**Wheelchair arm with a three-finger hand**

**Who needs it**
- People who drive a power wheelchair but can't lift their arms. They want to eat, drink, open doors and pick things up without a carer.
- Rehabilitation dealers order it from our catalogue, fit it and service it.
- Volume: 100 a year.

**What it must do**
- Six powered axes and a three-finger hand, steered by joystick.
- Payload 1 kg anywhere within reach.
- Reach at least 800 mm from the shoulder to the middle of the grasp.
- Hand speed 200 mm/s, and no faster near the user's face.
- The wrist turns without end, for stirring and for screw caps.
- The hand grips anything from a drinking straw to an 80 mm mug, and holds 1 kg between its fingertips.

**Limits**
- Mass 5.4 kg, including everything that bolts to the chair.
- Joints at most 100 mm in diameter, to pass between armrest and table.
- The arm folds alongside itself while the chair drives.

**Safety**
- If power fails, the hand keeps its grip.
- At a stop or without power the loaded arm may sink, but at no more than 15 degrees a second.

**Chair and surroundings**
- Seat frame: four M6 bolts, 70 mm apart along the frame and 44 mm in height.
- Supply: the chair's 24 V battery, which ranges from 18 to 29 V. At most 100 W.
- The chair's power and control leads end in M12 plugs.
- Spilled drinks and drizzle: IPX2.

**Service**
- A dealer takes the arm off the chair, and exchanges any joint's drive, with hand tools.

**How we make things**
- We turn, mill, bond and assemble in house. Our suppliers cast, forge, mould, extrude, cut and bend sheet, print in powder and resin, coat, and populate circuit boards.

---

**What one kilogram at arm's length asks**

1. **Link lengths.** A straight arm can't move its hand outward, so 800 mm must be reached with the elbow bent. From shoulder to elbow I take 410 mm. From there to the grasp it is 190 + 110 + 69 + 121 = 490 mm. Full reach is 900 mm, and at 800 mm the elbow is still bent by about 55 degrees.

2. **Joint loads at full stretch.** The payload gives 1 × 9.81 × 0.9 = 8.8 N m at the shoulder. The arm's own weight adds about 17 N m, for an estimated total of 25.5 N m. The elbow carries about 10 N m and the wrist up to 3 N m, since the grasp can lie 204 mm from the forearm's axis. The base axis is vertical and works only on slopes: 25.5 × sin 10° = 4.4 N m.

**Where the motors go**

3. **A motor in each joint.** Motors in the base with belts would lighten the arm, but would need nested shafts and bevel gears to pass a wrist that turns without end. Each joint therefore gets a complete actuator, which is also the unit that a dealer exchanges.

4. **Strain wave gears.** A planetary gear with 10 arc minutes of play would let the hand wander 2.6 mm at 900 mm, and would need several stages for these ratios. A strain wave set gives 110 to 160:1 in one short stage and leaves the middle hollow for wires.

5. **Two sizes.** Large actuators throughout would add about 245 g at each of three wrist joints. That is 0.735 kg × 9.81 × 0.7 m = 5 N m more at the shoulder, above its 27 N m rating. Axes 1 to 3 are large, with bands of 87 mm. Axes 4 to 6 are small, at 68 mm.

6. **Torque, at 70 % efficiency.**

| Axis | Needed | Motor × ratio × 0.7 | Rated / peak |
|---|---|---|---|
| 1 base | 4.4 N m on a 10° slope | 0.25 × 160 → 28 | 12 / 24 |
| 2 shoulder | 25.5 | 0.42 × 136 → 40 | 27 / 32 |
| 3 elbow | 10 | 0.25 × 160 → 28 | 12 / 24 |
| 4, 5 wrist | up to 3 | 0.1 × 110 → 7.7 | 3.6 / 6.8 |
| 6 hand roll | 1, for 1 kg held 100 mm off axis | 7.7 | 3.6 / 6.8 |

The shorter motor would give the shoulder 28 N m at best, too little over 25.5 N m once the seals drag. Its stator stack is therefore 14 mm long instead of 8. The large gear allows 27 N m mean and 37 N m peak.

7. **One crossed roller bearing per output.** It takes tilt and thrust in 8 mm of length. The large output cap passes the whole arm's moment through its 3.7 mm web, so it is 7075 aluminium.

**Links that fold side by side**

8. **Necks beside the joint plane.** Upper arm and forearm lie on opposite sides of the elbow's plane, and the upper arm's neck keeps at least 11 mm away from it. The forearm can swing 161 degrees from straight and lie alongside.

9. **Cast aluminium for the long shells.** Carbon laminate would be lighter, but none of our suppliers lays it up. Sintered polyamide is too soft: an upper arm of 2 mm wall would sag about 20 mm at the hand, against 0.5 mm in A356. The shoulder, upper arm and forearm are investment castings with walls of 1.5, 2 and 1.5 mm.

10. **Sintered PA12 for the two wrist shells.** They are short and lightly loaded, so a 2.6 mm wall is enough: at the joints' peak of 6.8 N m the narrowest section, 35 mm across at mid-wall, sees 6800 / (0.785 × 35² × 2.6) = 2.7 MPa, where PA12 bears about 45. Powder printing makes their tight bends without tooling.

11. **Bonded rings.** Each shell end takes a turned ring with an actuator bore of 75 or 58 mm and a row of radial screws. A split band springs over both rows and hides them.

**Stopping without brakes**

12. **Shorted motor phases.** Friction brakes would add mass and length to six joints. Instead, each driver first brakes its motor to rest. A relay then joins the phases through 0.33 ohm each, and the arm sinks slowly.

**A grip that outlasts the power**

13. **A lead screw in each finger.** Holding by motor current would drop the cup when power fails. An M4 × 0.7 thread climbs at about 3.6 degrees and locks itself. One motor for all fingers would be lighter, but would need a differential to settle on uneven objects.

14. **Fingertip force.** Holding 1 kg needs 9.81 / (2 × 0.6) = 8.2 N on the thumb, with rubber at a friction of 0.6. The nut gives 120 N at peak on a 10 mm arm, so at the very tip, 88 mm from the root pin, there are 120 × 10 / 88 = 13.6 N.

15. **Curling tips.** A link pushes a bronze crank in the fingertip, and a spring keeps the tip straight until the inner pad touches. The tip then curls by up to 50 degrees round a mug.

**Wires through turning joints, and water kept out**

16. **Slip rings and flat cables.** One 20-way flat cable crosses each link, and a capsule slip ring crosses each joint, so no cable twists. Eight ways of 0.5 A carry 4 A. The controller's switch trips at 3.8 A.

17. **Sealing.** An X-ring of 2.62 mm cord sits across each split in a 2.35 mm gland, squeezed by a tenth. Base and hand have drains.

**Onto the chair**

18. **A T-rail.** The base slides down over a rail on the chair support. One M6 screw locks it, and four M4 gib screws take up the play.

**How the pieces are made at 100 a year**
- Round actuator pieces and rings: turned, and most of them then drilled. Housings and rear covers also get milled flutes.
- Back plate, rail, support, finger brackets, nuts and tip cranks: milled.
- Base cover, hand shells, finger segments, fingertips and bands: sintered PA12. No tool is needed, so bosses, forks and curved walls come free. Pivot holes in the segments are reamed.
- Rockers and links: laser-cut 2 mm stainless sheet, with reamed holes.

**Bought**
- Frameless motors, gear sets, bearings, slip rings, encoder discs and magnets, seals.
- N20 finger motors with encoders, thrust bearings, connectors, switch, screws and pins. A supplier coats the two pins of each fingertip with hard carbon.

**Order of assembly**
1. Bond the rings into the shells in a jig.
2. Build each motor half and each gear aside, then push the gear onto the wave generator.
3. Fit cap, output screws, key pins, shaft seal, magnet, slip ring and boards.
4. Build the base and slide it onto its rail. Build the fingers and screw them to the palm frame.
5. From the base outward: plug in the flat cable, insert the actuator, drive its first screw row, add the next link, drive the second row.
6. Close the hand shells and spring the bands on.

For service, a drive comes out after its band and two screw rows, and is unplugged at both ends. For axis 6 the hand shells are opened first, to free the cable.

**Check against the brief**
- Volume 100 a year: met; no moulding tool is needed for the printed pieces.
- Six axes, three fingers, joystick: met.
- Reach: met, 900 mm.
- Payload 1 kg: not shown in torque. The shoulder's 27 N m are only 6 % above an estimated 25.5, and the seals' drag, stops and pads come on top. The load must be worked out from weighed links; if it passes 27 N m, the arm must get lighter or the gear larger. Missed on bearing margin: axis 1 has an estimated static factor of 2.4 where the bearing's sheet asks for 3. Driving with the arm folded eases this. Axis 1 needs a bearing with 3 / 2.4 = 1.25 times the static rating. The next usual size, 30 × 55 × 10 mm, would block the gear screws on their 54 mm circle, so its housing must be redrawn too, at some cost in mass.
- Mass: missed. The estimate is 5.62 kg against 5.4 kg, the price of cast shells. A window between the seat bolts spares the chair support 64 g. The two strips beside it, 14 mm high each, take 45 N m across the plate at 6 × 45 000 / (28 × 10²) = 96 MPa, where 6061-T6 yields at about 240. The base collar needs pockets too, but it hands the whole arm's moment to a flat on one side, so its stiffness has to be worked out first. The upper arm needs a thinner wall, if the foundry can pour it. The saving isn't shown yet: it must reach 0.22 kg plus what the larger bearing, the stops and the pads add.
- Hand speed: met for swinging the arm at full reach, which needs 13 degrees a second where the slowest joint gives 56. For moves straight outward at 800 mm, 42 degrees a second at the elbow would give only about 150 mm/s. Its driver therefore allows 60, which give 150 × 60 / 42 = 214 mm/s. The motor then turns at 60 × 160 = 9600 degrees or 168 radians a second and makes at most 1.16 × 168 × 0.25 / 3.4 = 14.3 V between its phases. That leaves 3.7 V of an empty battery's 18 V for its resistance: to be tested on 18 V. A 120:1 gear would be fast enough too, but the elbow would sink (160 / 120)² = 1.8 times as fast. Missed for turns of the base with the hand within 191 mm of its axis, at the same 60 degrees a second, and for turns of the shoulder within 205 mm of its own, at 56. The buyer is asked whether turns so near these axes may stay slower. Near the user's face only software holds the hand to 200 mm/s, where 60 degrees a second at 900 mm would give 942. That software isn't shown here: to be tested.
- Joint diameter: met, 87 mm.
- Endless wrist: met.
- Folding: met, to within 19 degrees of parallel. The joints have no hard stops, so software keeps the links apart. Unpowered, sinking links could still trap a hand, and stops that left it room would forbid folding: the folded necks lie at most 14 + 14 = 28 mm apart. Safety from pinching is therefore missed. Shoulder and elbow need fixed stops at the ends of their swing and soft pads between the links, and a carer must be able to push the links apart by hand: to be tested. It has to be worked out where the pads touch, and where stops fit that take the peak torques of 32 and 24 N m and leave the elbow its 2 × 161 = 322 degrees.
- Straw to 80 mm mug: met. The tips close until their pads touch and open to about 175 mm.
- 1 kg in the fingertips: to be tested for friction. Curled tips press with only an estimated 3 to 7 N at the finger motors' rated force if the pins run dry. That misses the 8.2 N needed. The motors therefore close at peak force, which gives 3 × 120 / 55 = 6.5 N at worst, still a miss with dry pins. Against their friction both pins in each fingertip have a coating of hard carbon, to be tested with curled tips.
- Grip without power: met. The thread climbs at 3.6 degrees, and greased bronze on steel, at a friction of 0.1, holds up to 5.7.
- Sinking: to be tested, estimated at 11 degrees a second.
- Supply: 18 to 29 V, missed at the top, since the rocker switch is rated for 28 V. It must give way to one for at least 29 V DC that fits the 13 × 19.4 mm cut-out. A ceiling of 3.5 A would draw 101.5 W at 29 V, so the controller holds the arm to 3.4 A: 82 W at 24 V and 3.4 × 29 = 98.6 W on a full battery, to be tested.
- IPX2: to be tested.
- M6 pattern and M12 plugs: met, with holes 70 and 44 mm apart and M12 ports for power and control.
- Removal and drive exchange with hand tools: met.

**An arm that may still pinch, or drop its cup**

The model that follows has no larger base bearing, no stops and pads, no switch for 29 V, and no lighter collar and upper arm. The bearing, the stops and pads, the switch, and the test of the curled fingertips hold up its release. So do the misses in mass and in speed near the axes of base and shoulder, the shoulder's load, and the tests of the elbow's speed, the speed limit, the power limit, the sinking and IPX2.

design.py (build123d, millimetres) builds the pieces and their assembly, and ends with product, the parts list, where each made piece names the folder of its shop programs. Its other words: bodies: what moves as one, the first standing still; joins: how the copies of a body hold; joints: a tree, each at 0 in the pose drawn; stops: copies that meet at the end of a range; loops: pins that close a linkage; couples: gears, screws, belts and cables; springs: their two ends; cables: drawn only; order: each copy with the way it comes from, and how far; show: about six seconds of the product at work; stands: false if it is held, hung or bolted down; mounted: what a wall, door or bench holds; yearly: how many are made in a year; spec: the ratings, loads, sizes and flows of such a product; drives: what moves each axis; tools: tool points with their payload. Part 1 of 4:

FILE: design.py
"""Wheelchair arm with six axes, hollow links and a three-finger hand."""

import math
from itertools import accumulate
from types import SimpleNamespace as Sizes

from build123d import *


# ---------------------------------------------------------------- axes
BASE_HEIGHT = 157  # underside to the plane of axis 1
SHOULDER_LENGTH, SHOULDER_OFFSET = 119, 45  # axis 1 to axis 2, and the plane of axis 2 beside axis 1
UPPER_ARM_LENGTH = 410
FOREARM_LENGTH, FOREARM_OFFSET = 190, 35
WRIST_1_LENGTH, WRIST_1_OFFSET = 110, 36
WRIST_2_LENGTH, WRIST_2_OFFSET = 69, 38
GRASP = 121  # plane of axis 6 to the middle of the grasp
POSE = (57, 45, -69, 1, 52, -160)  # axes 1 to 6; axes 2, 3 and 5 are straight at 0
SHOULDER_SWING, ELBOW_SWING = 133, 161  # each way from straight

# ---------------------------------------------------------------- screws and fits; every machine screw goes in with thread locker, which also seals the rows under the bands
PITCH = {1.6: 0.35, 2: 0.4, 2.5: 0.45, 3: 0.5, 4: 0.7, 5: 0.8, 6: 1}
TAP_DRILL = {m: round(m - pitch, 2) for m, pitch in PITCH.items()}
CLEAR = {1.6: 1.8, 2: 2.2, 2.5: 2.7, 3: 3.2, 4: 4.3, 5: 5.3, 6: 6.4}  # ISO 273, fine
CAP_HEAD = {1.6: 3, 2: 3.8, 2.5: 4.5, 3: 5.5, 4: 7, 5: 8.5, 6: 10}  # ISO 4762
HEX_KEY = {1.6: 1.5, 2: 1.5, 2.5: 2, 3: 2.5, 4: 3, 5: 4, 6: 5}
SUNK_HEAD = 2.24  # ISO 10642: head diameter over thread diameter
PILOT_PLAY, RING_PLAY, PRESS, BEARING_PRESS, BOND_LINE, LEAD_IN = 0.03, 0.12, 0.02, 0.01, 0.1, 0.3

# ---------------------------------------------------------------- the two sizes of actuator, and the large one with a longer motor for the shoulder
# Z is the joint's axis, 0 the split between the halves; the motor lies at -Z and the output at +Z.
SPLIT, GEAR_SEAT, FRONT_BEARING_Z = 0.3, -2, -3.4
ROTOR_BEARING_W, CROSS_W, WASHER_H, LIP = 4, 8, 0.6, 0.8
CLAMP_GAP = 0.2  # the seats of a clamped bearing are this much shorter than its rings (0 to -0.12 wide), so that the screws press them
# A gear that brakes its load pushes the rotor back: with 38 N at most in the large size, whose front bearing is therefore clamped on both rings; with 10 N in the small, which its wave washer (15 N) holds.
FRONT_BEARING_END = FRONT_BEARING_Z - ROTOR_BEARING_W
RETAINER_T, RETAINER_SCREW_R, RETAINER_SCREWS = 1.8, 19, 4
SHAFT_SEAL_W, SHAFT_SEAL_GRIP, SHAFT_GAP = 3, 0.1, 0.25  # a lip seal between rotor shaft and centre tube keeps the gear's grease from the encoders
GEAR_PLAY, TUBE_SPIGOT = 0.01, 5  # the gear's pilots, and the spigot that centres its flexspline on the hub: its three parts run true within 0.02
SEAL_CORD, SEAL_GLAND, SEAL_ROOM = 2.62, 2.35, 1.5  # an X-ring across the split, squeezed by a tenth: its inner lips keep the grease in, its outer lips the water out
ENCODER_D, ENCODER_T, CODE_R, SENSOR_GAP = 27, 2, 11.5, 1.6  # the rotor's encoder is optical, so that the output magnet has no other beside it
# Two angle sensors face each other across the output magnet, and their mean cancels its run-out. The magnet stands so far back that they see 40 to 100 mT, radial to tangential 2.4 to 1 at most.
ANGLE_SENSOR_R, MAGNET_ROOM = 6, 0.6  # the second lies between the magnet and the shaft seal
SLIP_STUB, SLIP_WAY = 3.5, 5  # the slip ring's still end floats in a grommet
BOARD_T, DRIVER_D, DRIVER_SCREW_R, POST_BORE, POST_OD = 1.6, 42, 18, 32, 39.6
POST_ANGLE, COVER_ANGLE = 30, 90  # the first of three each; the motor leads leave at COVER_ANGLE
COVER_PILOT, COVER_T = 1.2, 1.5
LEAD_SLOT, LEAD_BORE = (9, 3.5), (5, 1.5)  # the slot passes the motor's plug; a slit grommet then closes it round the leads
LEAD_NOTCH_R, LEAD_NOTCH_W, GROMMET_WALL = 17, 7, 0.4
OUTLET_T, OUTLET_D, OUTLET_SCREW_R, OUTLET_HOLE, CAP_BOSS = 1, 30, 12, 4, 29
COVER_SCREW, DRIVER_SCREW, OUTLET_SCREW, RETAINER_SCREW = 6, 5, 4, 6  # lengths, all M2


def actuator(**sizes):
    """Adds the stations along the axis that follow from the sizes."""
    j = Sizes(**sizes)
    j.stagger = 180 / j.row_n
    j.gear_top = GEAR_SEAT + j.gear_w
    j.cup_top = GEAR_SEAT + j.cup_len
    j.boss_z, j.cross_z = j.cup_top - 1, j.cup_top + 2
    j.cross_top = j.cross_z + CROSS_W
    j.housing_top = j.cross_top + LIP - CLAMP_GAP
    j.clamp_top = j.cross_top + LIP + j.clamp_t
    j.cap_z = j.clamp_top + j.gear_m + 0.5
    j.cap_boss_top = j.cap_z + j.cap_t + j.cap_boss
    j.wave_seat = GEAR_SEAT - CLAMP_GAP * j.retained
    j.stack_z = j.windings_z - (j.motor_len - j.stack) / 2
    j.rotor_end = j.stack_z - j.stack - 2
    j.rear_z = j.rotor_end - 0.6
    j.rear_end = j.rear_z - ROTOR_BEARING_W
    j.cover_lip = j.rear_end - WASHER_H - LIP
    j.housing_end = j.windings_z - j.motor_len - 1 - COVER_PILOT
    j.cover_face = j.housing_end - COVER_T
    j.shaft_end = j.cover_lip - 0.4 - ENCODER_T
    j.board_z = j.shaft_end - SENSOR_GAP
    j.magnet_z = j.shaft_end + j.magnet_back
    j.magnet_top = j.magnet_z + j.magnet[1]
    j.shaft_seal_z = j.magnet_top + MAGNET_ROOM
    j.cover_r = j.motor_od / 2 + 2
    j.row_r = j.ring_od / 2 - j.row_sink
    return j


SMALL = actuator(
    name="Small", shell=62, band=68, band_w=20,
    ring_od=64, ring_len=8.8, pilot=58, pilot_len=7.6, seal=55.3, sleeve=57.4, sleeve_bore=54.6, sleeve_end=17,
    row_z=4.3, row_n=6, row_m=3, row_len=6, row_sink=0.5,
    gear_od=50, gear_w=4.5, gear_pd=35.56, gear_pcd=44, gear_n=6, gear_m=2.5, gear_len=30, register=39, cup_len=11,
    boss=23, boss_pcd=15, boss_bore=9, boss_len=25, dowel=(2, 18), dowel_at=(30, 210), flange_t=4,
    wave_bore=11, wave_pcd=15.5, wave_m=2, wave_len=8,
    cross=(20, 36), clamp_t=1.2, flute_d=8, flute_gap=17, cap_od=54, cap_t=2, cap_boss=2,
    motor_od=40, stack=8, motor_len=15.2, windings_z=-8, motor_gap_d=25.5, motor_gap=0.4, motor_bore=17, slots=12, poles=14, lead_r=17.2,
    front=(20, 27), rear=(15, 21), retained=False, tube=8, shaft_seal=(9, 13), magnet=(12, 4), magnet_back=0.4, slip=(6, 15))
LARGE = actuator(
    name="Large", shell=81, band=87, band_w=25,
    ring_od=83, ring_len=11.5, pilot=75, pilot_len=10.2, seal=72.7, sleeve=76.4, sleeve_bore=73, sleeve_end=22,
    row_z=5.5, row_n=8, row_m=4, row_len=10, row_sink=0.4,
    gear_od=60, gear_w=5, gear_pd=43.18, gear_pcd=54, gear_n=8, gear_m=3, gear_len=30, register=47, cup_len=12.5,
    boss=28, boss_pcd=19, boss_bore=11, boss_len=25, dowel=(2.5, 20), dowel_at=(30, 150, 210, 330), flange_t=4.5,
    wave_bore=15, wave_pcd=20, wave_m=2.5, wave_len=10,
    cross=(25, 41), clamp_t=2, flute_d=10, flute_gap=15, cap_od=63.6, cap_t=3.7, cap_boss=0,
    motor_od=50, stack=8, motor_len=16, windings_z=-10, motor_gap_d=35, motor_gap=0.6, motor_bore=26, slots=18, poles=20, lead_r=21.5,
    front=(25, 32), rear=(20, 27), retained=True, tube=10, shaft_seal=(12, 16), magnet=(15, 6), magnet_back=1.2, slip=(8, 16))
STRONG = actuator(**vars(LARGE) | dict(name="Shoulder", stack=14, motor_len=22))
RATIO = {1: 160, 2: 136, 3: 160, 4: 110, 5: 110, 6: 110}
BAND_WALL, BAND_GAP, BAND_LIP, BAND_EDGE, BAND_GRIP = 1.6, 0.4, 1, 1.2, 0.3

# Sockets on the boards: width, depth, height; and their places: x, y, turn (at 0 the mouth faces -Y)
FLAT_SOCKET, MOTOR_SOCKET, FINGER_SOCKET = (14, 5.6, 2), (9.8, 6, 2), (8, 4.3, 2.9)
POWER_SOCKET, CONTROL_SOCKET, SERVICE_SOCKET = (11.3, 6, 2), (17.3, 6, 2), (8.25, 4.05, 4.25)  # no plug fits another's socket
DRIVER_BUS_AT, DRIVER_MOTOR_AT, OUTLET_BUS_AT, HAND_BUS_AT = (13.2, 3.5, 90), (0, -11.5, 0), (8.6, 0, 90), (0, -10, 0)
HAND_FINGER_AT = [(11, 3.6, 0), (3, 14, 90), (-12.5, 0, 270)]
CONTROLLER_BUS_AT, POWER_AT, CONTROL_AT, SERVICE_AT = (0, 37, 180), (23, 12, 90), (-23, -8, 270), (-23, 16, 270)
SLIP_PAD_R, SLIP_PADS = 5.8, (225, 180, 135)  # 24 V, signals, 0 V

UP, DOWN = (Align.CENTER, Align.CENTER, Align.MIN), (Align.CENTER, Align.CENTER, Align.MAX)
FLIP = Rot(180, 0, 0)


def stepped(start, outside, inside):
    """The half section (r, z) of a turned piece from steps (diameter, z where it ends), with a lead-in on every outer corner."""
    def chain(steps):
        return [p for (d, z), before in zip(steps, [start] + [z for _, z in steps]) for p in ((d / 2, before), (d / 2, z))]

    corners, out = chain(outside) + chain(inside)[::-1], []
    way = 1 if outside[-1][1] > start else -1
    for a, b, c in zip(corners[-1:] + corners, corners, corners[1:] + corners[:1]):
        turn = ((b[0] - a[0]) * (c[1] - b[1]) - (b[1] - a[1]) * (c[0] - b[0])) * way
        size = min(LEAD_IN, 0.34 * math.dist(a, b), 0.34 * math.dist(b, c))
        if turn > 0 and b[0] > 0 and size >= 0.1:
            out += [tuple(u + (v - u) * round(size, 1) / math.dist(b, p) for u, v in zip(b, p)) for p in (a, c)]
        else:
            out.append(b)
    return out


def turned(profile):
    with BuildPart() as blank:
        with BuildSketch(Plane.XZ):
            Polygon(*profile, align=None)
        revolve(axis=Axis.Z)
    return blank.part


def ring_of(radius, z, count, start=0, face=Location()):
    """Places on a bolt circle."""
    return [Rot(0, 0, start + k * 360 / count) * Pos(radius, 0, z) * face for k in range(count)]


def row_of(radius, z, count, start=0):
    """Places on a cylinder, with Z pointing away from its axis."""
    return ring_of(radius, z, count, start, Rot(0, 90, 0))


def bore(d, depth):
    Cylinder(d / 2, depth, align=DOWN, mode=Mode.SUBTRACT)


def tapped(m, depth):
    bore(m, depth)
    bore(TAP_DRILL[m], depth + 2 * PITCH[m])


def sunk(m, depth, sink=0.0):
    """A clearance hole for a countersunk screw whose head lies sink under the face."""
    r, mouth = CLEAR[m] / 2, SUNK_HEAD * m / 2 + sink
    add(Solid.revolve(Face(Wire.make_polygon([(0, 0, 0.1), (mouth + 0.1, 0, 0.1), (r, 0, r - mouth), (r, 0, -depth), (0, 0, -depth)])), 360, Axis.Z), mode=Mode.SUBTRACT)


def flutes(radius, tool, count, start, gap):
    """Arcs milled between count ribs, gap degrees off each."""
    with BuildSketch() as sketch:
        for k in range(count):
            SlotArc(Edge.make_circle(radius, start_angle=start + k * 360 / count + gap, end_angle=start + (k + 1) * 360 / count - gap), tool)
    return sketch.sketch


# ---------------------------------------------------------------- link shells
# A shell's barrel stands on the XY plane and its neck runs along X. A row is a section square to the side view:
# x, z on the inside of the bend; x, z on the outside; half width; where it is widest (0 inside, 1 outside); fullness inside, outside (2: an ellipse).
ARM_WALL, UPPER_ARM_WALL = 1.5, 2
WRIST_WALL = 2.6
SEAT_RUN_OUT = 0.5


def round_end(x, offset, joint):
    return (x, offset - joint.shell / 2, x, offset + joint.shell / 2, joint.shell / 2, 0.5, 2, 2)


def round_start(joint):
    return (joint.shell / 2, joint.ring_len, -joint.shell / 2, joint.ring_len, joint.shell / 2, 0.5, 2, 2)


WRIST_2_ROWS = [
    round_start(SMALL),
    (31, 9.6, -31, 19, 31, 0.5, 2, 2),
    (31.2, 10.4, -29.6, 29, 30.8, 0.49, 2, 2.05),
    (31.6, 11, -24, 39.5, 30.4, 0.46, 2, 2.2),
    (32.2, 11.3, -11, 44.5, 30.2, 0.4, 2.1, 3.2),
    (33, 11.4, 3, 46.5, 28.6, 0.36, 2.3, 5),
    (34, 11.4, 16, 49.5, 26.6, 0.42, 2.5, 4.6),
    (35.5, 11, 28, 58.5, 27, 0.5, 2.4, 2.7),
    (41, 9, 39.5, 66.5, 30, 0.5, 2.1, 2),
    round_end(50, WRIST_2_OFFSET, SMALL),
    round_end(WRIST_2_LENGTH - SMALL.ring_len, WRIST_2_OFFSET, SMALL),
]
WRIST_1_ROWS = [
    round_start(SMALL),
    (31, 9.6, -31, 20, 31, 0.5, 2, 2),
    (31.2, 10.4, -30, 31, 30.7, 0.49, 2, 2.05),
    (31.6, 11, -24, 42, 30.2, 0.45, 2, 2.2),
    (32.2, 11.3, -11, 47, 30, 0.4, 2.1, 2.6),
    (33, 11.5, 5, 48, 28, 0.36, 2.3, 3),
    (34.5, 11.6, 22, 48, 25.5, 0.4, 2.4, 3),
    (40, 11.6, 38, 49, 23, 0.48, 2.4, 2.6),
    (54, 11, 54, 52, 22, 0.5, 2.3, 2.3),
    (67, 8, 67, 61, 26.5, 0.5, 2, 2),
    (79, 5.5, 79, 66.5, 30.5, 0.5, 2, 2),
    round_end(89, WRIST_1_OFFSET, SMALL),
    round_end(WRIST_1_LENGTH - SMALL.ring_len, WRIST_1_OFFSET, SMALL),
]
LARGE_HEAD = [  # the barrel at axes 2 and 3, shaped like the wrist's
    round_start(LARGE),
    (40.5, 12.3, -40.5, 25, 40.5, 0.5, 2, 2),
    (40.7, 13.1, -39.5, 37, 40.2, 0.49, 2, 2.05),
    (41.2, 13.7, -32, 49, 39.7, 0.46, 2, 2.2),
    (42, 14, -15, 55, 39.4, 0.41, 2.1, 2.7),
    (43, 14.2, 6, 57, 37.5, 0.38, 2.3, 3.2),
]
SHOULDER_ROWS = [
    *LARGE_HEAD,
    (44.5, 14.2, 26, 59, 35, 0.42, 2.4, 3.2),
    (49, 13.5, 45, 66, 33, 0.48, 2.3, 2.6),
    (63, 9, 63, 77, 36, 0.5, 2.1, 2.1),
    (80, 5, 80, 85, 40, 0.5, 2, 2),
    round_end(93, SHOULDER_OFFSET, LARGE),
    round_end(SHOULDER_LENGTH - LARGE.ring_len, SHOULDER_OFFSET, LARGE),
]
FOREARM_ROWS = [
    *LARGE_HEAD,
    (45, 14.2, 28, 57, 35, 0.42, 2.4, 3.2),
    (53, 14, 50, 57, 32, 0.48, 2.5, 2.8),
    (80, 12, 80, 58, 28, 0.5, 2.4, 2.4),
    (115, 9, 115, 61, 27.5, 0.5, 2.1, 2.1),
    (150, 4.5, 150, 65.5, 30.5, 0.5, 2, 2),
    round_end(167, FOREARM_OFFSET, SMALL),
    round_end(FOREARM_LENGTH - SMALL.ring_len, FOREARM_OFFSET, SMALL),
]
UPPER_ARM_HALF = [
    *LARGE_HEAD,
    (45, 14.2, 28, 58, 36, 0.42, 2.4, 3.2),
    (54, 14, 51, 59, 34.5, 0.48, 2.5, 2.9),
    (90, 12, 90, 61, 32.5, 0.5, 2.5, 2.6),
    (160, 11, 160, 62, 31, 0.5, 2.4, 2.4),
]
UPPER_ARM_ROWS = UPPER_ARM_HALF + [(UPPER_ARM_LENGTH - r[0], r[1], UPPER_ARM_LENGTH - r[2], *r[3:]) for r in UPPER_ARM_HALF[::-1]]


def even(rows, steps, pitch):
    """Rows about one pitch apart, on curves that pass through the given ones and never overshoot them."""
    rates = [[(v - u) / h for u, v in zip(a, b)] for a, b, h in zip(rows, rows[1:], steps)]
    slopes = [rates[0], *([2 * p * q / (p + q) if p * q > 0 else 0 for p, q in zip(a, b)] for a, b in zip(rates, rates[1:])), rates[-1]]
    starts, count, out = [0, *accumulate(steps)], round(sum(steps) / pitch), []
    for i in range(count + 1):
        s = starts[-1] * i / count
        k = max(j for j in range(len(steps)) if starts[j] <= s)
        t, h = (s - starts[k]) / steps[k], steps[k]
        out.append([(1 + 2 * t) * (1 - t) ** 2 * a + t * (1 - t) ** 2 * h * p + t * t * (3 - 2 * t) * b + t * t * (t - 1) * h * q
                    for a, b, p, q in zip(rows[k], rows[k + 1], slopes[k], slopes[k + 1])])
    return out


def link_section(inner, outer, half, mid, n_in, n_out):
    """Four splines, which meet on the mould's parting (the XZ plane) and on the widest line."""
    centre, edges = inner + (outer - inner) * mid, []
    spokes = [inner - centre, Vector(0, half, 0), outer - centre, Vector(0, -half, 0), inner - centre]
    turns = [(math.cos(k * math.pi / 16), math.sin(k * math.pi / 16)) for k in range(9)]
    for a, b, n in zip(spokes, spokes[1:], (n_in, n_out, n_out, n_in)):
        points = [centre + (a * c + b * s) / (c ** n + s ** n) ** (1 / n) for c, s in turns]
        edges.append(Edge.make_spline(points, [b * math.pi / 16, -a * math.pi / 16], parameters=list(range(9)), scale=False))
    return Wire(edges)


def link_sections(rows, wall=0.0, pitch=5):
    """The sections of a link's outside or, with a wall, of the room inside it, which runs 1 past both ends."""
    rows = even(rows, [math.dist(a[2:4], b[2:4]) for a, b in zip(rows, rows[1:])], pitch)
    inner, outer = ([Vector(r[k], 0, r[k + 1]) for r in rows] for k in (0, 2))
    sections, last = [], len(rows) - 1
    for k, r in enumerate(rows):
        a, b = max(k - 1, 0), min(k + 1, last)
        across = (outer[k] - inner[k]).normalized()
        if k in (0, last):
            past = Vector(across.Z, 0, -across.X) * (1 if k else -1) * bool(wall)
            ends, lean = (inner[k] + across * wall + past, outer[k] - across * wall + past), 0
        else:
            t_in, t_out = (inner[b] - inner[a]).normalized(), (outer[b] - outer[a]).normalized()
            ends = (inner[k] + Vector(-t_in.Z, 0, t_in.X) * wall, outer[k] + Vector(t_out.Z, 0, -t_out.X) * wall)
            lean = (rows[b][4] - rows[a][4]) / ((inner[b] + outer[b] - inner[a] - outer[a]).length / 2)
        sections.append(link_section(*ends, r[4] - wall * math.hypot(1, lean), *r[5:]))
    return sections


def link_body(rows, wall=0.0):
    return Solid.make_loft(link_sections(rows, wall))


def tube_end(length, offset):
    """The joint plane at the end of a link's neck; its Z points out of the link."""
    return Location(Plane((length, 0, offset), x_dir=(0, 0, 1), z_dir=(1, 0, 0)))


def link_room(rows, wall, seats):
    """The hollow of a link. A cast shell has a collar in each mouth, which takes the ring all round."""
    with BuildPart() as room:
        add(link_body(rows, wall))
        for place, joint in seats * (wall < WRIST_WALL):
            with BuildSketch(Plane(place)):
                Circle(joint.sleeve / 2 + BOND_LINE + wall)
                Circle(joint.sleeve_bore / 2, mode=Mode.SUBTRACT)
            extrude(amount=joint.sleeve_end, mode=Mode.SUBTRACT)
    return room.part


def link_shell(rows, wall, seats):
    """seats: the joint planes, with Z into the link, at which connecting rings are bonded in."""
    with BuildPart() as shell:
        add(link_body(rows))
        add(link_room(rows, wall, seats), mode=Mode.SUBTRACT)
        for place, joint in seats:
            with Locations(place):
                Cylinder(joint.sleeve / 2 + BOND_LINE, joint.sleeve_end + SEAT_RUN_OUT, align=UP, mode=Mode.SUBTRACT)
    return shell.part


SHOULDER_SEATS = [(Location(), LARGE), (tube_end(SHOULDER_LENGTH, SHOULDER_OFFSET) * FLIP, LARGE)]
UPPER_ARM_SEATS = [(Location(), LARGE), (Pos(UPPER_ARM_LENGTH, 0, 0), LARGE)]
FOREARM_SEATS = [(Location(), LARGE), (tube_end(FOREARM_LENGTH, FOREARM_OFFSET) * FLIP, SMALL)]


def make_shoulder_shell():
    return link_shell(SHOULDER_ROWS, ARM_WALL, SHOULDER_SEATS)


def make_upper_arm_shell():
    return link_shell(UPPER_ARM_ROWS, UPPER_ARM_WALL, UPPER_ARM_SEATS)


def make_forearm_shell():
    return link_shell(FOREARM_ROWS, ARM_WALL, FOREARM_SEATS)


def make_first_wrist_shell():
    return link_shell(WRIST_1_ROWS, WRIST_WALL, [(Location(), SMALL), (tube_end(WRIST_1_LENGTH, WRIST_1_OFFSET) * FLIP, SMALL)])


def make_second_wrist_shell():
    return link_shell(WRIST_2_ROWS, WRIST_WALL, [(Location(), SMALL), (tube_end(WRIST_2_LENGTH, WRIST_2_OFFSET) * FLIP, SMALL)])


# ---------------------------------------------------------------- rings and bands
def ring_bore(j):
    """The steps that take half of the seal and an actuator's pilot."""
    return [(j.seal + 2 * SEAL_GLAND, SEAL_ROOM), (j.pilot, j.pilot_len)]


def connecting_ring_profile(j):
    return stepped(SPLIT, [(j.ring_od, j.ring_len), (j.sleeve, j.sleeve_end)], [*ring_bore(j), (j.sleeve_bore, j.sleeve_end)])


def make_connecting_ring(j):
    with BuildPart() as ring:
        add(turned(connecting_ring_profile(j)))
        with Locations(*row_of(j.ring_od / 2, j.row_z, j.row_n)):
            sunk(j.row_m, 6, j.row_sink)
    return ring.part


def make_band(j):
    """Sprung open and clipped over both screw rows: two beads grip the ring on the motor's side, the other ring turns in it."""
    r, inside, edge = j.band / 2, j.band / 2 - BAND_WALL, j.band_w / 2
    with BuildPart() as band:
        with BuildSketch(Plane.XZ):
            with BuildLine():
                crown = ThreePointArc((r - 0.3, -edge), (r, 0), (r - 0.3, edge))
                Polyline(crown @ 1, (j.shell / 2 + BAND_GAP, edge), (j.shell / 2 + BAND_GAP, -edge), crown @ 0)
            make_face()
            fillet(vertices().group_by(Axis.X)[-1], BAND_EDGE)
            Rectangle(2 * inside, j.band_w - 2 * BAND_LIP + 0.2, mode=Mode.SUBTRACT)
            with Locations((j.ring_od / 2 - BAND_GRIP, -1), (j.ring_od / 2 - BAND_GRIP, 1.1 - j.ring_len)):
                Rectangle(0.9, 0.9, align=(Align.MIN, Align.CENTER))
        revolve(axis=Axis.Z)
        with Locations(Rot(0, 0, 90) * Pos(r, 0, 0)):  # the split
            Box(10, BAND_GAP, j.band_w, mode=Mode.SUBTRACT)
    return band.part


# ---------------------------------------------------------------- actuator pieces
HOUSING_FLUTE, HOUSING_FLUTE_GAP, HOUSING_FLUTE_TOP, POST_FLUTE, POST_FLUTE_GAP, FLUTE_FOOT = 8, 15, -12, 6, 19, 4.5


def race(bearing, share):
    """The diameter that lies this share of the way from a bearing's bore to its outside."""
    return round(bearing[0] + (bearing[1] - bearing[0]) * share, 1)


def motor_housing_profile(j):
    return stepped(-SPLIT, [(j.seal, -SEAL_ROOM), (j.pilot - RING_PLAY, -j.pilot_len), (j.motor_od + 8, j.housing_end)],
                   [(j.gear_od + GEAR_PLAY, GEAR_SEAT), (j.register - 1, FRONT_BEARING_Z + LIP), (race(j.front, 0.68), FRONT_BEARING_Z),
                    (j.front[1] - BEARING_PRESS, FRONT_BEARING_END + CLAMP_GAP), (j.motor_od - 1.2, j.stack_z), (j.motor_od + 0.05, j.housing_end)])


def gear_thread(j):
    return GEAR_SEAT - j.clamp_top + j.gear_len + 0.8


def row_thread(j):
    return j.pilot / 2 - j.row_r + j.row_len + 1.6 * PITCH[j.row_m]


def wave_thread(j):
    return j.wave_len - j.gear_w + 1.2


def make_motor_housing(j):
    with BuildPart() as housing:
        add(turned(motor_housing_profile(j)))
        extrude(Pos(0, 0, HOUSING_FLUTE_TOP) * flutes(j.motor_od / 2 + 1.5 + HOUSING_FLUTE / 2, HOUSING_FLUTE, 3, COVER_ANGLE, HOUSING_FLUTE_GAP), HOUSING_FLUTE_TOP - j.housing_end, dir=(0, 0, -1), mode=Mode.SUBTRACT)
        with Locations(*ring_of(j.gear_pcd / 2, GEAR_SEAT, j.gear_n)):
            tapped(j.gear_m, gear_thread(j))
        with Locations(*ring_of(j.cover_r, j.housing_end, 3, COVER_ANGLE, FLIP)):
            tapped(2, COVER_SCREW - 0.8)
        with Locations(*row_of(j.pilot / 2, -j.row_z, j.row_n, j.stagger)):
            tapped(j.row_m, row_thread(j))
        if j.retained:
            with Locations(*retainer_screws(FRONT_BEARING_END)):
                bore(2, ROTOR_BEARING_W + LIP)
    return housing.part


def retainer_screws(z=FRONT_BEARING_END - RETAINER_T):
    return ring_of(RETAINER_SCREW_R, z, RETAINER_SCREWS, 0, FLIP)


def bearing_retainer_profile(j):
    return stepped(FRONT_BEARING_END, [(j.motor_od - 1.4, FRONT_BEARING_END - RETAINER_T)], [(race(j.front, 0.68), FRONT_BEARING_END - RETAINER_T)])


def make_bearing_retainer(j):
    """It presses the front bearing's outer ring against the housing's lip."""
    with BuildPart() as retainer:
        add(turned(bearing_retainer_profile(j)))
        with Locations(*retainer_screws()):
            sunk(2, RETAINER_T)
    return retainer.part


def bearing_spacer_profile(j):
    r, big = j.front[0] / 2 + 0.05, race(j.front, 0.3) / 2
    return [(big, FRONT_BEARING_Z), (big, GEAR_SEAT), (r, GEAR_SEAT), (r, FRONT_BEARING_Z)]


def make_bearing_spacer(j):
    """Through it the wave generator's screws press the front bearing's inner ring against the shaft's shoulder."""
    return turned(bearing_spacer_profile(j))


def rear_cover_profile(j):
    return stepped(j.rear_z, [(j.rear[1] + 3, j.housing_end + COVER_PILOT), (j.motor_od, j.housing_end), (j.motor_od + 8, j.cover_face), (POST_OD, j.board_z)],
                   [(j.rear[1] + PILOT_PLAY, j.cover_lip + LIP), (race(j.rear, 0.6), j.cover_lip), (POST_BORE, j.board_z)])


def make_rear_cover(j):
    with BuildPart() as cover:
        add(turned(rear_cover_profile(j)))
        extrude(Pos(0, 0, j.cover_face) * flutes(POST_BORE / 2 + POST_FLUTE / 2 - 0.5, POST_FLUTE, 3, POST_ANGLE, POST_FLUTE_GAP), 10, dir=(0, 0, -1), mode=Mode.SUBTRACT)
        with Locations(*ring_of(j.cover_r, j.housing_end, 3, COVER_ANGLE)):
            bore(CLEAR[2], 2)
        with Locations(*ring_of(DRIVER_SCREW_R, j.board_z, 3, POST_ANGLE, FLIP)):
            tapped(2, DRIVER_SCREW - BOARD_T + 0.7)
        with BuildSketch(Plane.XY.offset(j.rear_z)):
            with Locations((0, j.lead_r)):
                SlotOverall(*LEAD_SLOT)
        extrude(amount=-10, mode=Mode.SUBTRACT)
    return cover.part


def rotor_shaft_profile(j):
    seats = [(j.wave_bore - GEAR_PLAY, j.wave_seat), (j.front[0] + BEARING_PRESS, FRONT_BEARING_END), (race(j.front, 0.3) + (j.motor_bore > j.front[0]) * 0.7, j.stack_z + 2),
             (j.motor_bore - 0.03, j.rotor_end), (min(race(j.rear, 0.27), j.motor_bore - 1), j.rear_z), (j.rear[0] + BEARING_PRESS, j.shaft_end)]
    return stepped(GEAR_SEAT + 3, seats, [(j.shaft_seal[0] + 2 * SHAFT_GAP, j.shaft_seal_z + SHAFT_SEAL_W), (j.shaft_seal[1], j.shaft_end)])  # the seal's bore also houses the output magnet


def make_rotor_shaft(j):
    with BuildPart() as shaft:
        add(turned(rotor_shaft_profile(j)))
        with Locations(*ring_of(j.wave_pcd / 2, GEAR_SEAT, 3)):
            tapped(j.wave_m, wave_thread(j))
    return shaft.part


def centre_tube_profile(j):
    return stepped(j.cross_z + TUBE_SPIGOT, [(j.boss_bore + BEARING_PRESS, j.boss_z), (j.boss - 2, j.boss_z - j.flange_t), (j.shaft_seal[0], j.magnet_top), (j.tube - 0.05, j.shaft_end)],
                   [(j.slip[0] + 0.1, j.shaft_end)])


def make_centre_tube(j):
    """Its spigot is pressed through the flexspline into the hub, and its flange is the nut ring; its far end carries the output magnet and the slip ring, and the shaft seal runs on it."""
    with BuildPart() as tube:
        add(turned(centre_tube_profile(j)))
        with Locations(*ring_of(j.boss_pcd / 2, j.boss_z, 6)):
            bore(j.gear_m, j.flange_t)
    return tube.part


def bearing_housing_profile(j):
    return stepped(j.gear_top, [(j.gear_od, j.housing_top)], [(j.register + GEAR_PLAY, j.cross_z - 1.3), (j.cross[1] - 4, j.cross_z), (j.cross[1] - BEARING_PRESS, j.housing_top)])


def make_bearing_housing(j):
    with BuildPart() as housing:
        add(turned(bearing_housing_profile(j)))
        extrude(Pos(0, 0, j.gear_top + FLUTE_FOOT) * flutes(j.gear_od / 2, j.flute_d, j.gear_n, 0, j.flute_gap), j.housing_top, dir=(0, 0, 1), mode=Mode.SUBTRACT)
        with Locations(*ring_of(j.gear_pcd / 2, j.housing_top, j.gear_n)):
            bore(CLEAR[j.gear_m], j.housing_top)
    return housing.part


def clamp_ring_profile(j):
    return stepped(j.cross_top, [(j.cross[1] - 0.1, j.cross_top + LIP), (j.gear_od, j.clamp_top)], [(j.cross[1] - 4, j.clamp_top)])


def make_clamp_ring(j):
    with BuildPart() as ring:
        add(turned(clamp_ring_profile(j)))
        with Locations(*ring_of(j.gear_pcd / 2, j.clamp_top, j.gear_n)):
            bore(CLEAR[j.gear_m], j.clamp_t)
    return ring.part


def dowel_places(j, z):
    """Between the output screws; spring pins, driven in once these are tight, key flexspline, hub and cap together."""
    return [Rot(0, 0, angle) * Pos(j.boss_pcd / 2 + 0.5, 0, z) for angle in j.dowel_at]


def output_hub_profile(j):
    return stepped(j.cross_z + CLAMP_GAP, [(j.cross[0] + BEARING_PRESS, j.cross_top), (j.cross[0] + 4, j.cap_z), (j.boss_bore - PILOT_PLAY, j.cap_z + 2)],
                   [(j.boss_bore, j.cross_z + TUBE_SPIGOT + 0.5), (6, j.cap_z + 2)])


def make_output_hub(j):
    with BuildPart() as hub:
        add(turned(output_hub_profile(j)))
        with Locations(*ring_of(j.boss_pcd / 2, j.cap_z, 6)):
            bore(CLEAR[j.gear_m], j.cap_z)
        with Locations(*dowel_places(j, j.cap_z)):
            bore(j.dowel[0], j.cap_z)
    return hub.part


def output_cap_profile(j):
    """The large cap carries the whole arm's moment, and its web is as thick as its boss."""
    boss = [(CAP_BOSS, j.cap_boss_top)] if j.cap_boss else []
    return stepped(SPLIT, [(j.seal, SEAL_ROOM), (j.pilot - RING_PLAY, j.pilot_len), (j.cap_od, j.cap_z + j.cap_t), *boss], [(j.gear_od + 0.6, j.cap_z), (j.boss_bore, j.cap_boss_top)])


def make_output_cap(j):
    with BuildPart() as cap:
        add(turned(output_cap_profile(j)))
        with Locations(*ring_of(j.boss_pcd / 2, j.cap_boss_top, 6)):
            sunk(j.gear_m, 6, 0.1)
        with Locations(*dowel_places(j, j.cap_boss_top)):
            bore(j.dowel[0], 6)
        with Locations(*ring_of(OUTLET_SCREW_R, j.cap_boss_top, 2, 90)):
            bore(2, 6)
        with Locations(*row_of(j.pilot / 2, j.row_z, j.row_n)):
            bore(j.row_m, 9)
    return cap.part


def make_driver_board():
    with BuildPart() as board:
        with BuildSketch():
            Circle(DRIVER_D / 2)
            Circle(SLIP_WAY / 2, mode=Mode.SUBTRACT)
            with PolarLocations(DRIVER_SCREW_R, 3, -POST_ANGLE):
                Circle(CLEAR[2] / 2, mode=Mode.SUBTRACT)
            with Locations((0, -LEAD_NOTCH_R - 5)):
                RectangleRounded(LEAD_NOTCH_W, 10, 1, mode=Mode.SUBTRACT)
        extrude(amount=BOARD_T)
    return board.part


def make_output_board():
    with BuildPart() as board:
        with BuildSketch():
            Circle(OUTLET_D / 2)
            Circle(OUTLET_HOLE / 2, mode=Mode.SUBTRACT)
            with PolarLocations(OUTLET_SCREW_R, 2, 90):
                Circle(CLEAR[2] / 2, mode=Mode.SUBTRACT)
        extrude(amount=OUTLET_T)
    return board.part


# ---------------------------------------------------------------- bought parts of the actuators
def make_stator_stack(j):
    with BuildPart() as stack:
        with BuildSketch(Plane.XY.offset(j.stack_z)):
            Circle(j.motor_od / 2)
            Circle(j.motor_gap_d / 2, mode=Mode.SUBTRACT)
            with PolarLocations(j.motor_gap_d / 2, j.slots):
                Rectangle(2.4, 1.2, mode=Mode.SUBTRACT)
        extrude(amount=-j.stack)
    return stack.part


def make_stator_windings(j):
    tall = (j.motor_len - j.stack) / 2
    with BuildPart() as windings:
        with BuildSketch(Plane.XZ):
            with Locations((j.motor_gap_d / 2 + 1.3, j.windings_z), (j.motor_gap_d / 2 + 1.3, j.stack_z - j.stack)):
                Rectangle((j.motor_od - j.motor_gap_d) / 2 - 2.9, tall, align=(Align.MIN, Align.MAX))
            ends = vertices().group_by(Axis.Y)
            chamfer(ends[0] + ends[-1], 1)
        revolve(axis=Axis.Z)
    return windings.part


def make_rotor(j):
    outer = j.motor_gap_d / 2 - j.motor_gap
    with BuildPart() as rotor:
        with BuildSketch(Plane.XY.offset(j.rotor_end)):
            Circle(outer)
            Circle(j.motor_bore / 2, mode=Mode.SUBTRACT)
            with PolarLocations(outer, j.poles):
                Rectangle(4, 0.5, mode=Mode.SUBTRACT)
        extrude(amount=j.stack + 4)
    return rotor.part


def make_circular_spline(j):
    with BuildPart() as ring:
        add(turned(stepped(GEAR_SEAT, [(j.gear_od, j.gear_top), (j.register, j.gear_top + 1.5)], [(j.gear_pd + 0.1, j.gear_top + 1.5)])))
        with Locations(*ring_of(j.gear_pcd / 2, j.gear_top, j.gear_n)):
            bore(CLEAR[j.gear_m], j.gear_w)
    return ring.part


def make_flexspline(j):
    r, wall, top = j.gear_pd / 2 - 0.1, 0.4, j.cup_top
    with BuildPart() as cup:
        add(turned([(r, GEAR_SEAT), (r, top - 1.2), (r - 1.2, top), (j.boss / 2, top), (j.boss / 2, j.cross_z), (j.boss_bore / 2, j.cross_z), (j.boss_bore / 2, j.boss_z),
                    (j.boss / 2, j.boss_z), (j.boss / 2, top - wall), (r - 1.4, top - wall), (r - wall, top - 1.4), (r - wall, GEAR_SEAT)]))
        with Locations(*ring_of(j.boss_pcd / 2, j.cross_z, 6)):
            bore(CLEAR[j.gear_m], 3)
        with Locations(*dowel_places(j, j.cross_z)):
            bore(j.dowel[0], 3)
    return cup.part


def make_wave_generator(j):
    with BuildPart() as plug:
        add(turned(stepped(GEAR_SEAT, [(j.gear_pd - 1.2, j.gear_top - 0.5)], [(j.wave_bore, j.gear_top - 0.5)])))
        with BuildSketch(Plane.XY.offset(j.gear_top)):  # the gap between the races of its thin bearing
            Circle(0.44 * j.gear_pd)
            Circle(0.38 * j.gear_pd, mode=Mode.SUBTRACT)
        extrude(amount=-1.5, mode=Mode.SUBTRACT)
        with Locations(*ring_of(j.wave_pcd / 2, j.gear_top - 0.5, 3)):
            sunk(j.wave_m, j.gear_w)
    return plug.part


def make_crossed_roller_ring(j, outer):
    """The row of rollers is drawn as a ridge on the inner ring."""
    track, h, mid = race(j.cross, 0.48) / 2, 2.1, j.cross_z + CROSS_W / 2
    if outer:
        r, lip, ridge = j.cross[1] / 2, track + 0.25, [(track + 0.25, mid + h), (track + 0.25 + h, mid), (track + 0.25, mid - h)]
    else:
        r, lip, ridge = j.cross[0] / 2, track - 0.25, [(track - 0.25, mid + h), (track, mid + h), (track + h, mid), (track, mid - h), (track - 0.25, mid - h)]
    edge = r + math.copysign(0.4, lip - r)
    return turned([(lip, j.cross_z), (edge, j.cross_z), (r, j.cross_z + 0.4), (r, j.cross_top - 0.4), (edge, j.cross_top), (lip, j.cross_top), *ridge])


def make_ball_ring(bearing, top, outer):
    """Balls and shields are drawn with the outer ring."""
    low, r, big, land, rim = top - ROTOR_BEARING_W, bearing[0] / 2, bearing[1] / 2, race(bearing, 0.3) / 2, race(bearing, 0.7) / 2
    if not outer:
        return turned([(r + 0.2, low), (land, low), (land, top), (r + 0.2, top), (r, top - 0.2), (r, low + 0.2)])
    return turned([(land + 0.05, low + 0.3), (rim, low + 0.3), (rim, low), (big - 0.2, low), (big, low + 0.2), (big, top - 0.2), (big - 0.2, top), (rim, top), (rim, top - 0.3), (land + 0.05, top - 0.3)])


def make_wave_washer(j):
    sheet, turns = 0.15, [math.radians(15 * k) for k in range(24)]
    wave = (WASHER_H - sheet) / 2
    rims = [Edge.make_spline([(r * math.cos(a), r * math.sin(a), j.rear_end - WASHER_H + wave * (1 + math.cos(3 * a))) for a in turns], periodic=True)
            for r in (race(j.rear, 0.6) / 2, j.rear[1] / 2 - 0.2)]
    with BuildPart() as washer:
        extrude(Face.make_surface_from_curves(*rims), amount=sheet, dir=(0, 0, 1))
    return washer.part


def make_encoder_ring(j):
    return turned(stepped(j.rear_end, [(race(j.rear, 0.3), j.shaft_end + ENCODER_T), (ENCODER_D, j.shaft_end)], [(j.rear[0] + 0.06, j.shaft_end)]))


def make_output_magnet(j):
    return turned(stepped(j.magnet_z, [(j.magnet[0], j.magnet_top)], [(j.tube, j.magnet_top)]))


def make_shaft_seal(j):
    """Its lip points at the gear."""
    r, big, low, top = j.shaft_seal[0] / 2, j.shaft_seal[1] / 2 + SHAFT_SEAL_GRIP, j.shaft_seal_z, j.shaft_seal_z + SHAFT_SEAL_W
    return turned([(r + 0.3, low), (big, low), (big, top - 0.4), (big - 0.4, top), (big - 0.8, top), (big - 0.8, low + 0.8), (r + 0.8, low + 0.8), (r + 0.4, top - 0.4), (r - SHAFT_SEAL_GRIP, top - 0.7)])


def make_slip_ring_body(j):
    return turned(stepped(j.shaft_end, [(j.slip[0], j.shaft_end + j.slip[1])], [(SLIP_STUB + 0.06, j.shaft_end + j.slip[1] - 1), (0, j.shaft_end + j.slip[1])]))


def make_slip_ring_stub(j):
    return turned(stepped(j.board_z - BOARD_T - 0.4, [(SLIP_STUB, j.shaft_end + j.slip[1] - 1.05)], [(0, j.shaft_end + j.slip[1] - 1.05)]))


def make_seal(j):
    lip = SEAL_CORD / 5
    with BuildPart() as seal:
        with BuildSketch(Plane.XZ):
            with Locations(((j.seal + SEAL_GLAND) / 2, 0)):
                Rectangle(SEAL_CORD - lip, SEAL_CORD - lip)
                with GridLocations(SEAL_CORD - 2 * lip, SEAL_CORD - 2 * lip, 2, 2):
                    Circle(lip)
        revolve(axis=Axis.Z)
    return seal.part


def make_round_grommet(hole, thickness, bore_d):
    """For a wall that lies under z = 0."""
    lip = hole + 2 * GROMMET_WALL
    return turned(stepped(-thickness - GROMMET_WALL, [(lip, -thickness), (hole, 0), (lip, GROMMET_WALL)], [(bore_d, GROMMET_WALL)]))


def make_lead_grommet():
    """It lines the rear cover's slot, with a lip on each face."""
    with BuildPart() as grommet:
        for z, height, grown in ((-GROMMET_WALL, GROMMET_WALL, GROMMET_WALL), (0, COVER_PILOT + COVER_T, 0), (COVER_PILOT + COVER_T, GROMMET_WALL, GROMMET_WALL)):
            with BuildSketch(Plane.XY.offset(z)):
                SlotOverall(*(size + 2 * grown for size in LEAD_SLOT))
                SlotOverall(*LEAD_BORE, mode=Mode.SUBTRACT)
            extrude(amount=height)
    return grommet.part


def make_socket(width, depth, height):
    with BuildPart() as socket:
        Box(width, depth, height, align=UP)
        with Locations((0, -depth / 2, height / 2)):
            Box(width - 2, depth, height - 0.8, mode=Mode.SUBTRACT)
    return socket.part


def make_cap_screw(m, length):
    with BuildPart() as screw:
        add(turned([(0, -length), (0.4 * m, -length), (m / 2, 0.1 * m - length), (m / 2, 0), (CAP_HEAD[m] / 2, 0), (CAP_HEAD[m] / 2, 0.9 * m), (CAP_HEAD[m] / 2 - 0.1 * m, m), (0, m)]))
        with BuildSketch(Plane.XY.offset(m)):
            RegularPolygon(HEX_KEY[m] / 2, 6, major_radius=False)
        extrude(amount=-0.55 * m, mode=Mode.SUBTRACT)
    return screw.part


def make_sunk_screw(m, length):
    with BuildPart() as screw:
        add(turned([(0, -length), (0.4 * m, -length), (m / 2, 0.1 * m - length), (m / 2, (1 - SUNK_HEAD) * m / 2), (SUNK_HEAD * m / 2, 0), (0, 0)]))
        with BuildSketch():
            RegularPolygon(0.32 * m, 6, major_radius=False)
        extrude(amount=-0.44 * m, mode=Mode.SUBTRACT)
    return screw.part


def make_tapping_screw(d, length):
    with BuildPart() as screw:
        add(turned([(0, -length), (0.3, -length), (d / 2, 0.8 * d - length), (d / 2, 0), (0.95 * d, 0), (0.95 * d, 0.48 * d), (0.62 * d, 0.83 * d), (0, 0.83 * d)]))
        with Locations((0, 0, 0.83 * d), Pos(0, 0, 0.83 * d) * Rot(0, 0, 90)):
            Box(d, 0.6, 0.45 * d, align=DOWN, mode=Mode.SUBTRACT)
    return screw.part


def make_pin(d, length):
    return turned([(0, 0), (0.4 * d, 0), (d / 2, 0.1 * d), (d / 2, length - 0.1 * d), (0.4 * d, length), (0, length)])


def make_spring_pin(d, length):
    """ISO 8752, as it sits in its hole; the slot lies in the line of the load."""
    with BuildPart() as pin:
        add(turned([(0.3 * d, 0), (0.4 * d, 0), (d / 2, 0.2 * d), (d / 2, length - 0.2 * d), (0.4 * d, length), (0.3 * d, length)]))
        Box(0.3, d, length, align=(Align.CENTER, Align.MAX, Align.MIN), mode=Mode.SUBTRACT)
    return pin.part


def make_set_screw(m, length):
    with BuildPart() as screw:
        add(turned([(0, -length), (0.38 * m, -length), (m / 2, 0.12 * m - length), (m / 2, 0), (0, 0)]))
        with BuildSketch():
            RegularPolygon(m / 4, 6, major_radius=False)
        extrude(amount=-0.6 * m, mode=Mode.SUBTRACT)
    return screw.part


# ---------------------------------------------------------------- hand shell
# The hand's Z runs from the plane of axis 6 to the fingertips; the thumb stands at +X, the two fingers at -X.
HAND_WALL = 2
HAND_ROWS = [  # z; knuckle side: reach, half width, corner radius; thumb side: the same
    (SMALL.ring_len + 0.3, 31, 31, 30.5, 31, 31, 30.5),
    (17, 31.2, 31.1, 29.8, 31.1, 31.1, 30.3),
    (28, 34.5, 31.4, 24, 32.6, 31.1, 29),
    (39, 41.5, 31, 16, 36, 28, 25),
    (50, 49.5, 30, 9, 41, 22.5, 18),
    (59, 54, 29, 5.5, 44.5, 19, 11),
    (67, 53.5, 28.5, 5, 45.5, 17.5, 9),
    (76, 49.5, 28.5, 4.5, 44.5, 17, 8),
    (88, 43.5, 28.5, 4.5, 41, 17, 8),
]
PALM_ARCH = [(-58, 76), (-43, 81), (-20, 77.5), (0, 77), (16, 80), (31, 84), (42, 80), (50, 64)]  # x, z of the cheeks' lower edge
WINDOW_TOP, PALM_EDGE, SEAM, DRAIN = 66, 1.4, 0.2, (-36, 59.5)
WRIST_DRAIN = (2.4, 19)  # what enters by the windows runs off the palm frame's closed floor and leaves by this notch in the thumb side's seam: width, top
CHEEK_LINE_R, CHEEK_LINE_ANGLE = 0.5, 125  # the line between the back of the hand and each cheek: its radius, and how far round the corner from +X


def hand_section(z, reach_1, half_1, r_1, reach_2, half_2, r_2):
    """Two round corners at each end, joined by tangents."""
    a, b = Vector(r_1 - reach_1, half_1 - r_1, z), Vector(reach_2 - r_2, half_2 - r_2, z)
    side = math.atan2((b - a).Y, (b - a).X) + math.acos((r_1 - r_2) / (b - a).length)
    rim = lambda centre, r, angle: centre + Vector(math.cos(angle), math.sin(angle), 0) * r
    near = [rim(b, r_2, 0), rim(b, r_2, side / 2), rim(b, r_2, side), rim(a, r_1, side), rim(a, r_1, (side + math.pi) / 2), rim(a, r_1, math.pi)]
    p = near + [Vector(q.X, -q.Y, z) for q in near[::-1]]
    return Wire([edge for k in range(0, 12, 3) for edge in (Edge.make_three_point_arc(*p[k:k + 3]), Edge.make_line(p[k + 2], p[(k + 3) % 12]))])


def hand_rows():
    return even(HAND_ROWS, [b[0] - a[0] for a, b in zip(HAND_ROWS, HAND_ROWS[1:])], 5)


def cheek_line(side):
    """It runs along the corner on the knuckle side, from the wrist to the end of the cheek."""
    across, turn = math.sin(math.radians(CHEEK_LINE_ANGLE)), math.cos(math.radians(CHEEK_LINE_ANGLE))
    points = [(r - reach + r * turn, side * (half - r + r * across), z) for z, reach, half, r, *_ in hand_rows()]
    path = Edge.make_spline([(*points[0][:2], points[0][2] - 2), *points[1:]])
    with BuildPart() as line:
        with BuildSketch(Plane(path @ 0, z_dir=path % 0)):
            Circle(CHEEK_LINE_R)
        sweep(path=path)
    return line.part


def hand_body(wall=0.0, rounded=False):
    rows = hand_rows()
    rows[0][0] -= bool(wall)
    with BuildPart() as body:
        add(Solid.make_loft([hand_section(r[0], *(size - wall for size in r[1:])) for r in rows]))
        with BuildSketch(Plane.XZ.offset(-50)):
            with BuildLine():
                arch = Spline([(x, z - wall) for x, z in PALM_ARCH])
                Polyline(arch @ 1, (PALM_ARCH[-1][0], 100), (PALM_ARCH[0][0], 100), arch @ 0)
            make_face()
        extrude(amount=100, mode=Mode.SUBTRACT)
        if rounded:
            fillet(body.faces().sort_by(Axis.Z)[-1].edges(), PALM_EDGE)
    return body.part


# ---------------------------------------------------------------- palm and fingers
# A finger's frame has its origin on the root pin, X away from the grasp and Z toward the tip. It is drawn closed.
GRASP_X, ROOT_SPAN, ROOT_Z, FINGER_PITCH, FINGER_W = -5, 35.5, 70, 24, 22
FINGER_ROOTS = [*(Pos(GRASP_X - ROOT_SPAN, side * FINGER_PITCH / 2, ROOT_Z) * Rot(0, 0, 180) for side in (1, -1)), Pos(GRASP_X + ROOT_SPAN, 0, ROOT_Z)]

FINGER_LEAN, FINGER_OPEN, FINGER_SHUT, FINGER_CURL = 29, 55, -0.4, 50  # shut: the tips' pads are pressed together
SEGMENT_LENGTH, KNUCKLE_R, LUG_R, SEGMENT_BACK, SHOULDER_Z, SEGMENT_BEVEL = 48, 10, 4.5, 15.5, 4.7, 2
PAD_START, PAD_TILT, PAD, PAD_BEVEL = (-3, 9.5), 6, (26, 20, 6), 2
TIP_GAP, TIP_PAD_W, TIP_PAD_T, TIP_PAD_SHORT, TIP_BEND = 0.6, 15, 1.5, 0.5, 3  # the rubber runs from the joint over the bend to the tip
TIP_FACE = SEGMENT_LENGTH * math.sin(math.radians(FINGER_LEAN)) - ROOT_SPAN + TIP_GAP / 2 + TIP_PAD_T
TIP_KNEE = (-TIP_FACE - LUG_R * math.cos(math.radians(FINGER_LEAN))) / math.sin(math.radians(FINGER_LEAN))  # from the middle pin to that bend
TIP_LENGTH, TIP_W, TIP_BACK = 46, 17, [(6.5, 19.5), (-4.5, 27), (-6.8, 44), (-8.3, 46)]
TIP_BEVEL = 1.2
KNUCKLE_COVER, KNUCKLE_COVER_Z = (1.2, 17, 7.5), 37  # it closes the segment's fork between the pad and the joint
ROOT_PIN, LINK_PIN, PIN_PLAY = 3, 2, 0.05
FORK_W, FORK_Z, FORK_ROOM, HEEL_STOP_X, ROOM_R, CHANNEL_W, TONGUE_W = 13, 38.5, 7.2, 10, 8.6, 2.6, 12.6
CRANK_R, CRANK_ANGLE, ROCKER_ARM, ROCKER_ANGLE, ROCKER_W, ROCKER_LEN = 6, -8, 10, 15, 8, 14.5
# The link pushes on the heel pin of a bronze crank in the fingertip. Its lever about the middle pin grows from 2 to 4 as the tip curls, against 0.75 of dry friction in the pins.
# That is a third of the rocker's crank while the finger is straight, so a pinch more than 22 from the middle pin holds it so.
HEEL_ARM, HEEL_ANGLE, HEEL_R, HEEL_BOSS_R, HEEL_WALL, NOSE = 4, -55, 1.9, 2.5, 1, (4, 9)
PLATE_T, LINK_W, EYE_R, ROCKER_Y, HUB_D, HUB_COLLAR = 2, 3.6, 2.2, 1.1, 4.5, 6.4
CRANK, HEEL = ((r * math.cos(math.radians(a)), r * math.sin(math.radians(a))) for r, a in ((CRANK_R, CRANK_ANGLE), (HEEL_ARM, HEEL_ANGLE)))
LINK_LENGTH = math.dist(CRANK, (HEEL[0], SEGMENT_LENGTH + HEEL[1]))
LINK_TILT = math.degrees(math.asin((HEEL[0] - CRANK[0]) / LINK_LENGTH))
NUT_X, NUT_OPEN = (ROCKER_ARM * math.tan(math.radians(a)) for a in (ROCKER_ANGLE, ROCKER_ANGLE - FINGER_OPEN))
SPRING_WIRE, SPRING_R, SPRING_TURNS, SPRING_Y, SPRING_LEGS, SPRING_TILT, SPRING_PRELOAD = 0.6, 2.2, 4, (3.3, 5.8), (4.2, 11), 12, 30
SCREW_Z, SCREW_M, FLOOR_Z, BRACKET_FOOT, BRACKET_FOOT_T = -17.5, 4, -24, -29, 3.9
WALL_X, CHEEK_X, POST_Z, BRACKET_TAIL, BRACKET_W, BRACKET_CHANNEL = (-30.8, -28.3), -18, (-10, 3), -34.8, 12.6, 6.6
BRACKET_SCREWS, POST_SCREW, MOTOR_SCREWS = (-32.4, -26.4), ((BRACKET_TAIL + WALL_X[1]) / 2, 3.3), 9
# The lead screw slides on the motor's D-shaft and takes only torque from it: a thrust bearing on the wall carries the grip, an E-clip on the bracket's cheeks the opposite load.
MOTOR_SHAFT, MOTOR_SHAFT_FLAT, MOTOR_SHAFT_LEN, MOTOR_BOSS, THRUST = 3, 2.5, 9, (4, 0.8), (8, 3.5)  # N20 gear motor; thrust bearing F3-8M
CLIP_GROOVE, CLIP_D, CLIP_T, CLIP_PLAY = 4, 9, 0.7, 0.05  # DIN 6799
SCREW_HEAD, SCREW_COLLAR, SCREW_RELIEF, SCREW_NOSE, SCREW_END = 6, 1.2, (3.1, 1.5), (3, 31.5), 34  # stations along it are measured from the motor's front
WALL_T = WALL_X[1] - WALL_X[0]
SCREW_START, CLIP_AT = WALL_T + THRUST[1], CHEEK_X - WALL_X[0] - CLIP_T - 2 * CLIP_PLAY
SCREW_NECK = CLIP_AT + CLIP_T + CLIP_PLAY + SCREW_COLLAR
SCREW_SOCKET = MOTOR_SHAFT_LEN - SCREW_START + 0.5
NUT_BODY, NUT_W, NUT_TOP, TONGUE_T, GUIDE = (-8, -1), 6.4, -14.7, 1.9, (-3, -21.7)
NUT_PINS = [(0, 0), (GUIDE[0], GUIDE[1] + ROCKER_ARM)]
PALM_TOP = ROOT_Z + BRACKET_FOOT
PALM_UNDER, PALM_D, PALM_BORE, PALM_STEP = PALM_TOP - 3, 48, 44.5, 27
HAND_SPACER, HAND_NOTCH, WALL_HOLE, POST_THREAD, GUIDE_SLOT_W = 2, 4, MOTOR_BOSS[0] + 0.1, 5.2, LINK_PIN + 0.1
HAND_SCREWS = [(-16.5, 7.3), (-3, -17.7), (17.9, 0)]
HAND_NOTCHES = [(13, 13), (13, -13), (-19, 0)]  # the finger motors' leads pass the board here
HAND_BOARD_SCREWS, HAND_BOARD_NOTCHES = ([(x, -y) for x, y in places] for places in (HAND_SCREWS, HAND_NOTCHES))  # the board hangs upside down
FLAT_WAY, FLAT_WAY_Y, HAND_CLOCK = (14, 4), 19.1, 90  # the flat cable's slack rises through board and floor, over the output board's socket
FLAT_CABLE, FLAT_RUNS = (10.5, 0.3), 1.8  # a grommet closes the floor's slot round its two runs, which lie so far apart
FLAT_NOTCH, FLAT_NOTCH_Y = (12, 8, 1.5), -21.3  # in the hand board
PALM_WAY_R, PALM_WAY_D, PALM_GROMMET_BORE = 17.3, 8, 2.4  # the hole passes the plug, the grommet grips its six wires
PALM_WAYS = [Rot(0, 0, math.degrees(math.atan2(y, x))) * Pos(PALM_WAY_R, 0, PALM_TOP) for x, y in HAND_NOTCHES]
SHELL_SCREWS = [root * Pos(POST_SCREW[0], side * POST_SCREW[1], POST_Z[1]) for root, side in ((FINGER_ROOTS[0], -1), (FINGER_ROOTS[2], 1), (FINGER_ROOTS[1], 1), (FINGER_ROOTS[2], -1))]
SHELL_BOSS_T, WINDOW_X = 1.6, -15
ALONG_Y = Rot(-90, 0, 0)


def along(point, angle, length):
    """The point that lies length further on, angle degrees from Z toward X."""
    return point[0] + length * math.sin(math.radians(angle)), point[1] + length * math.cos(math.radians(angle))
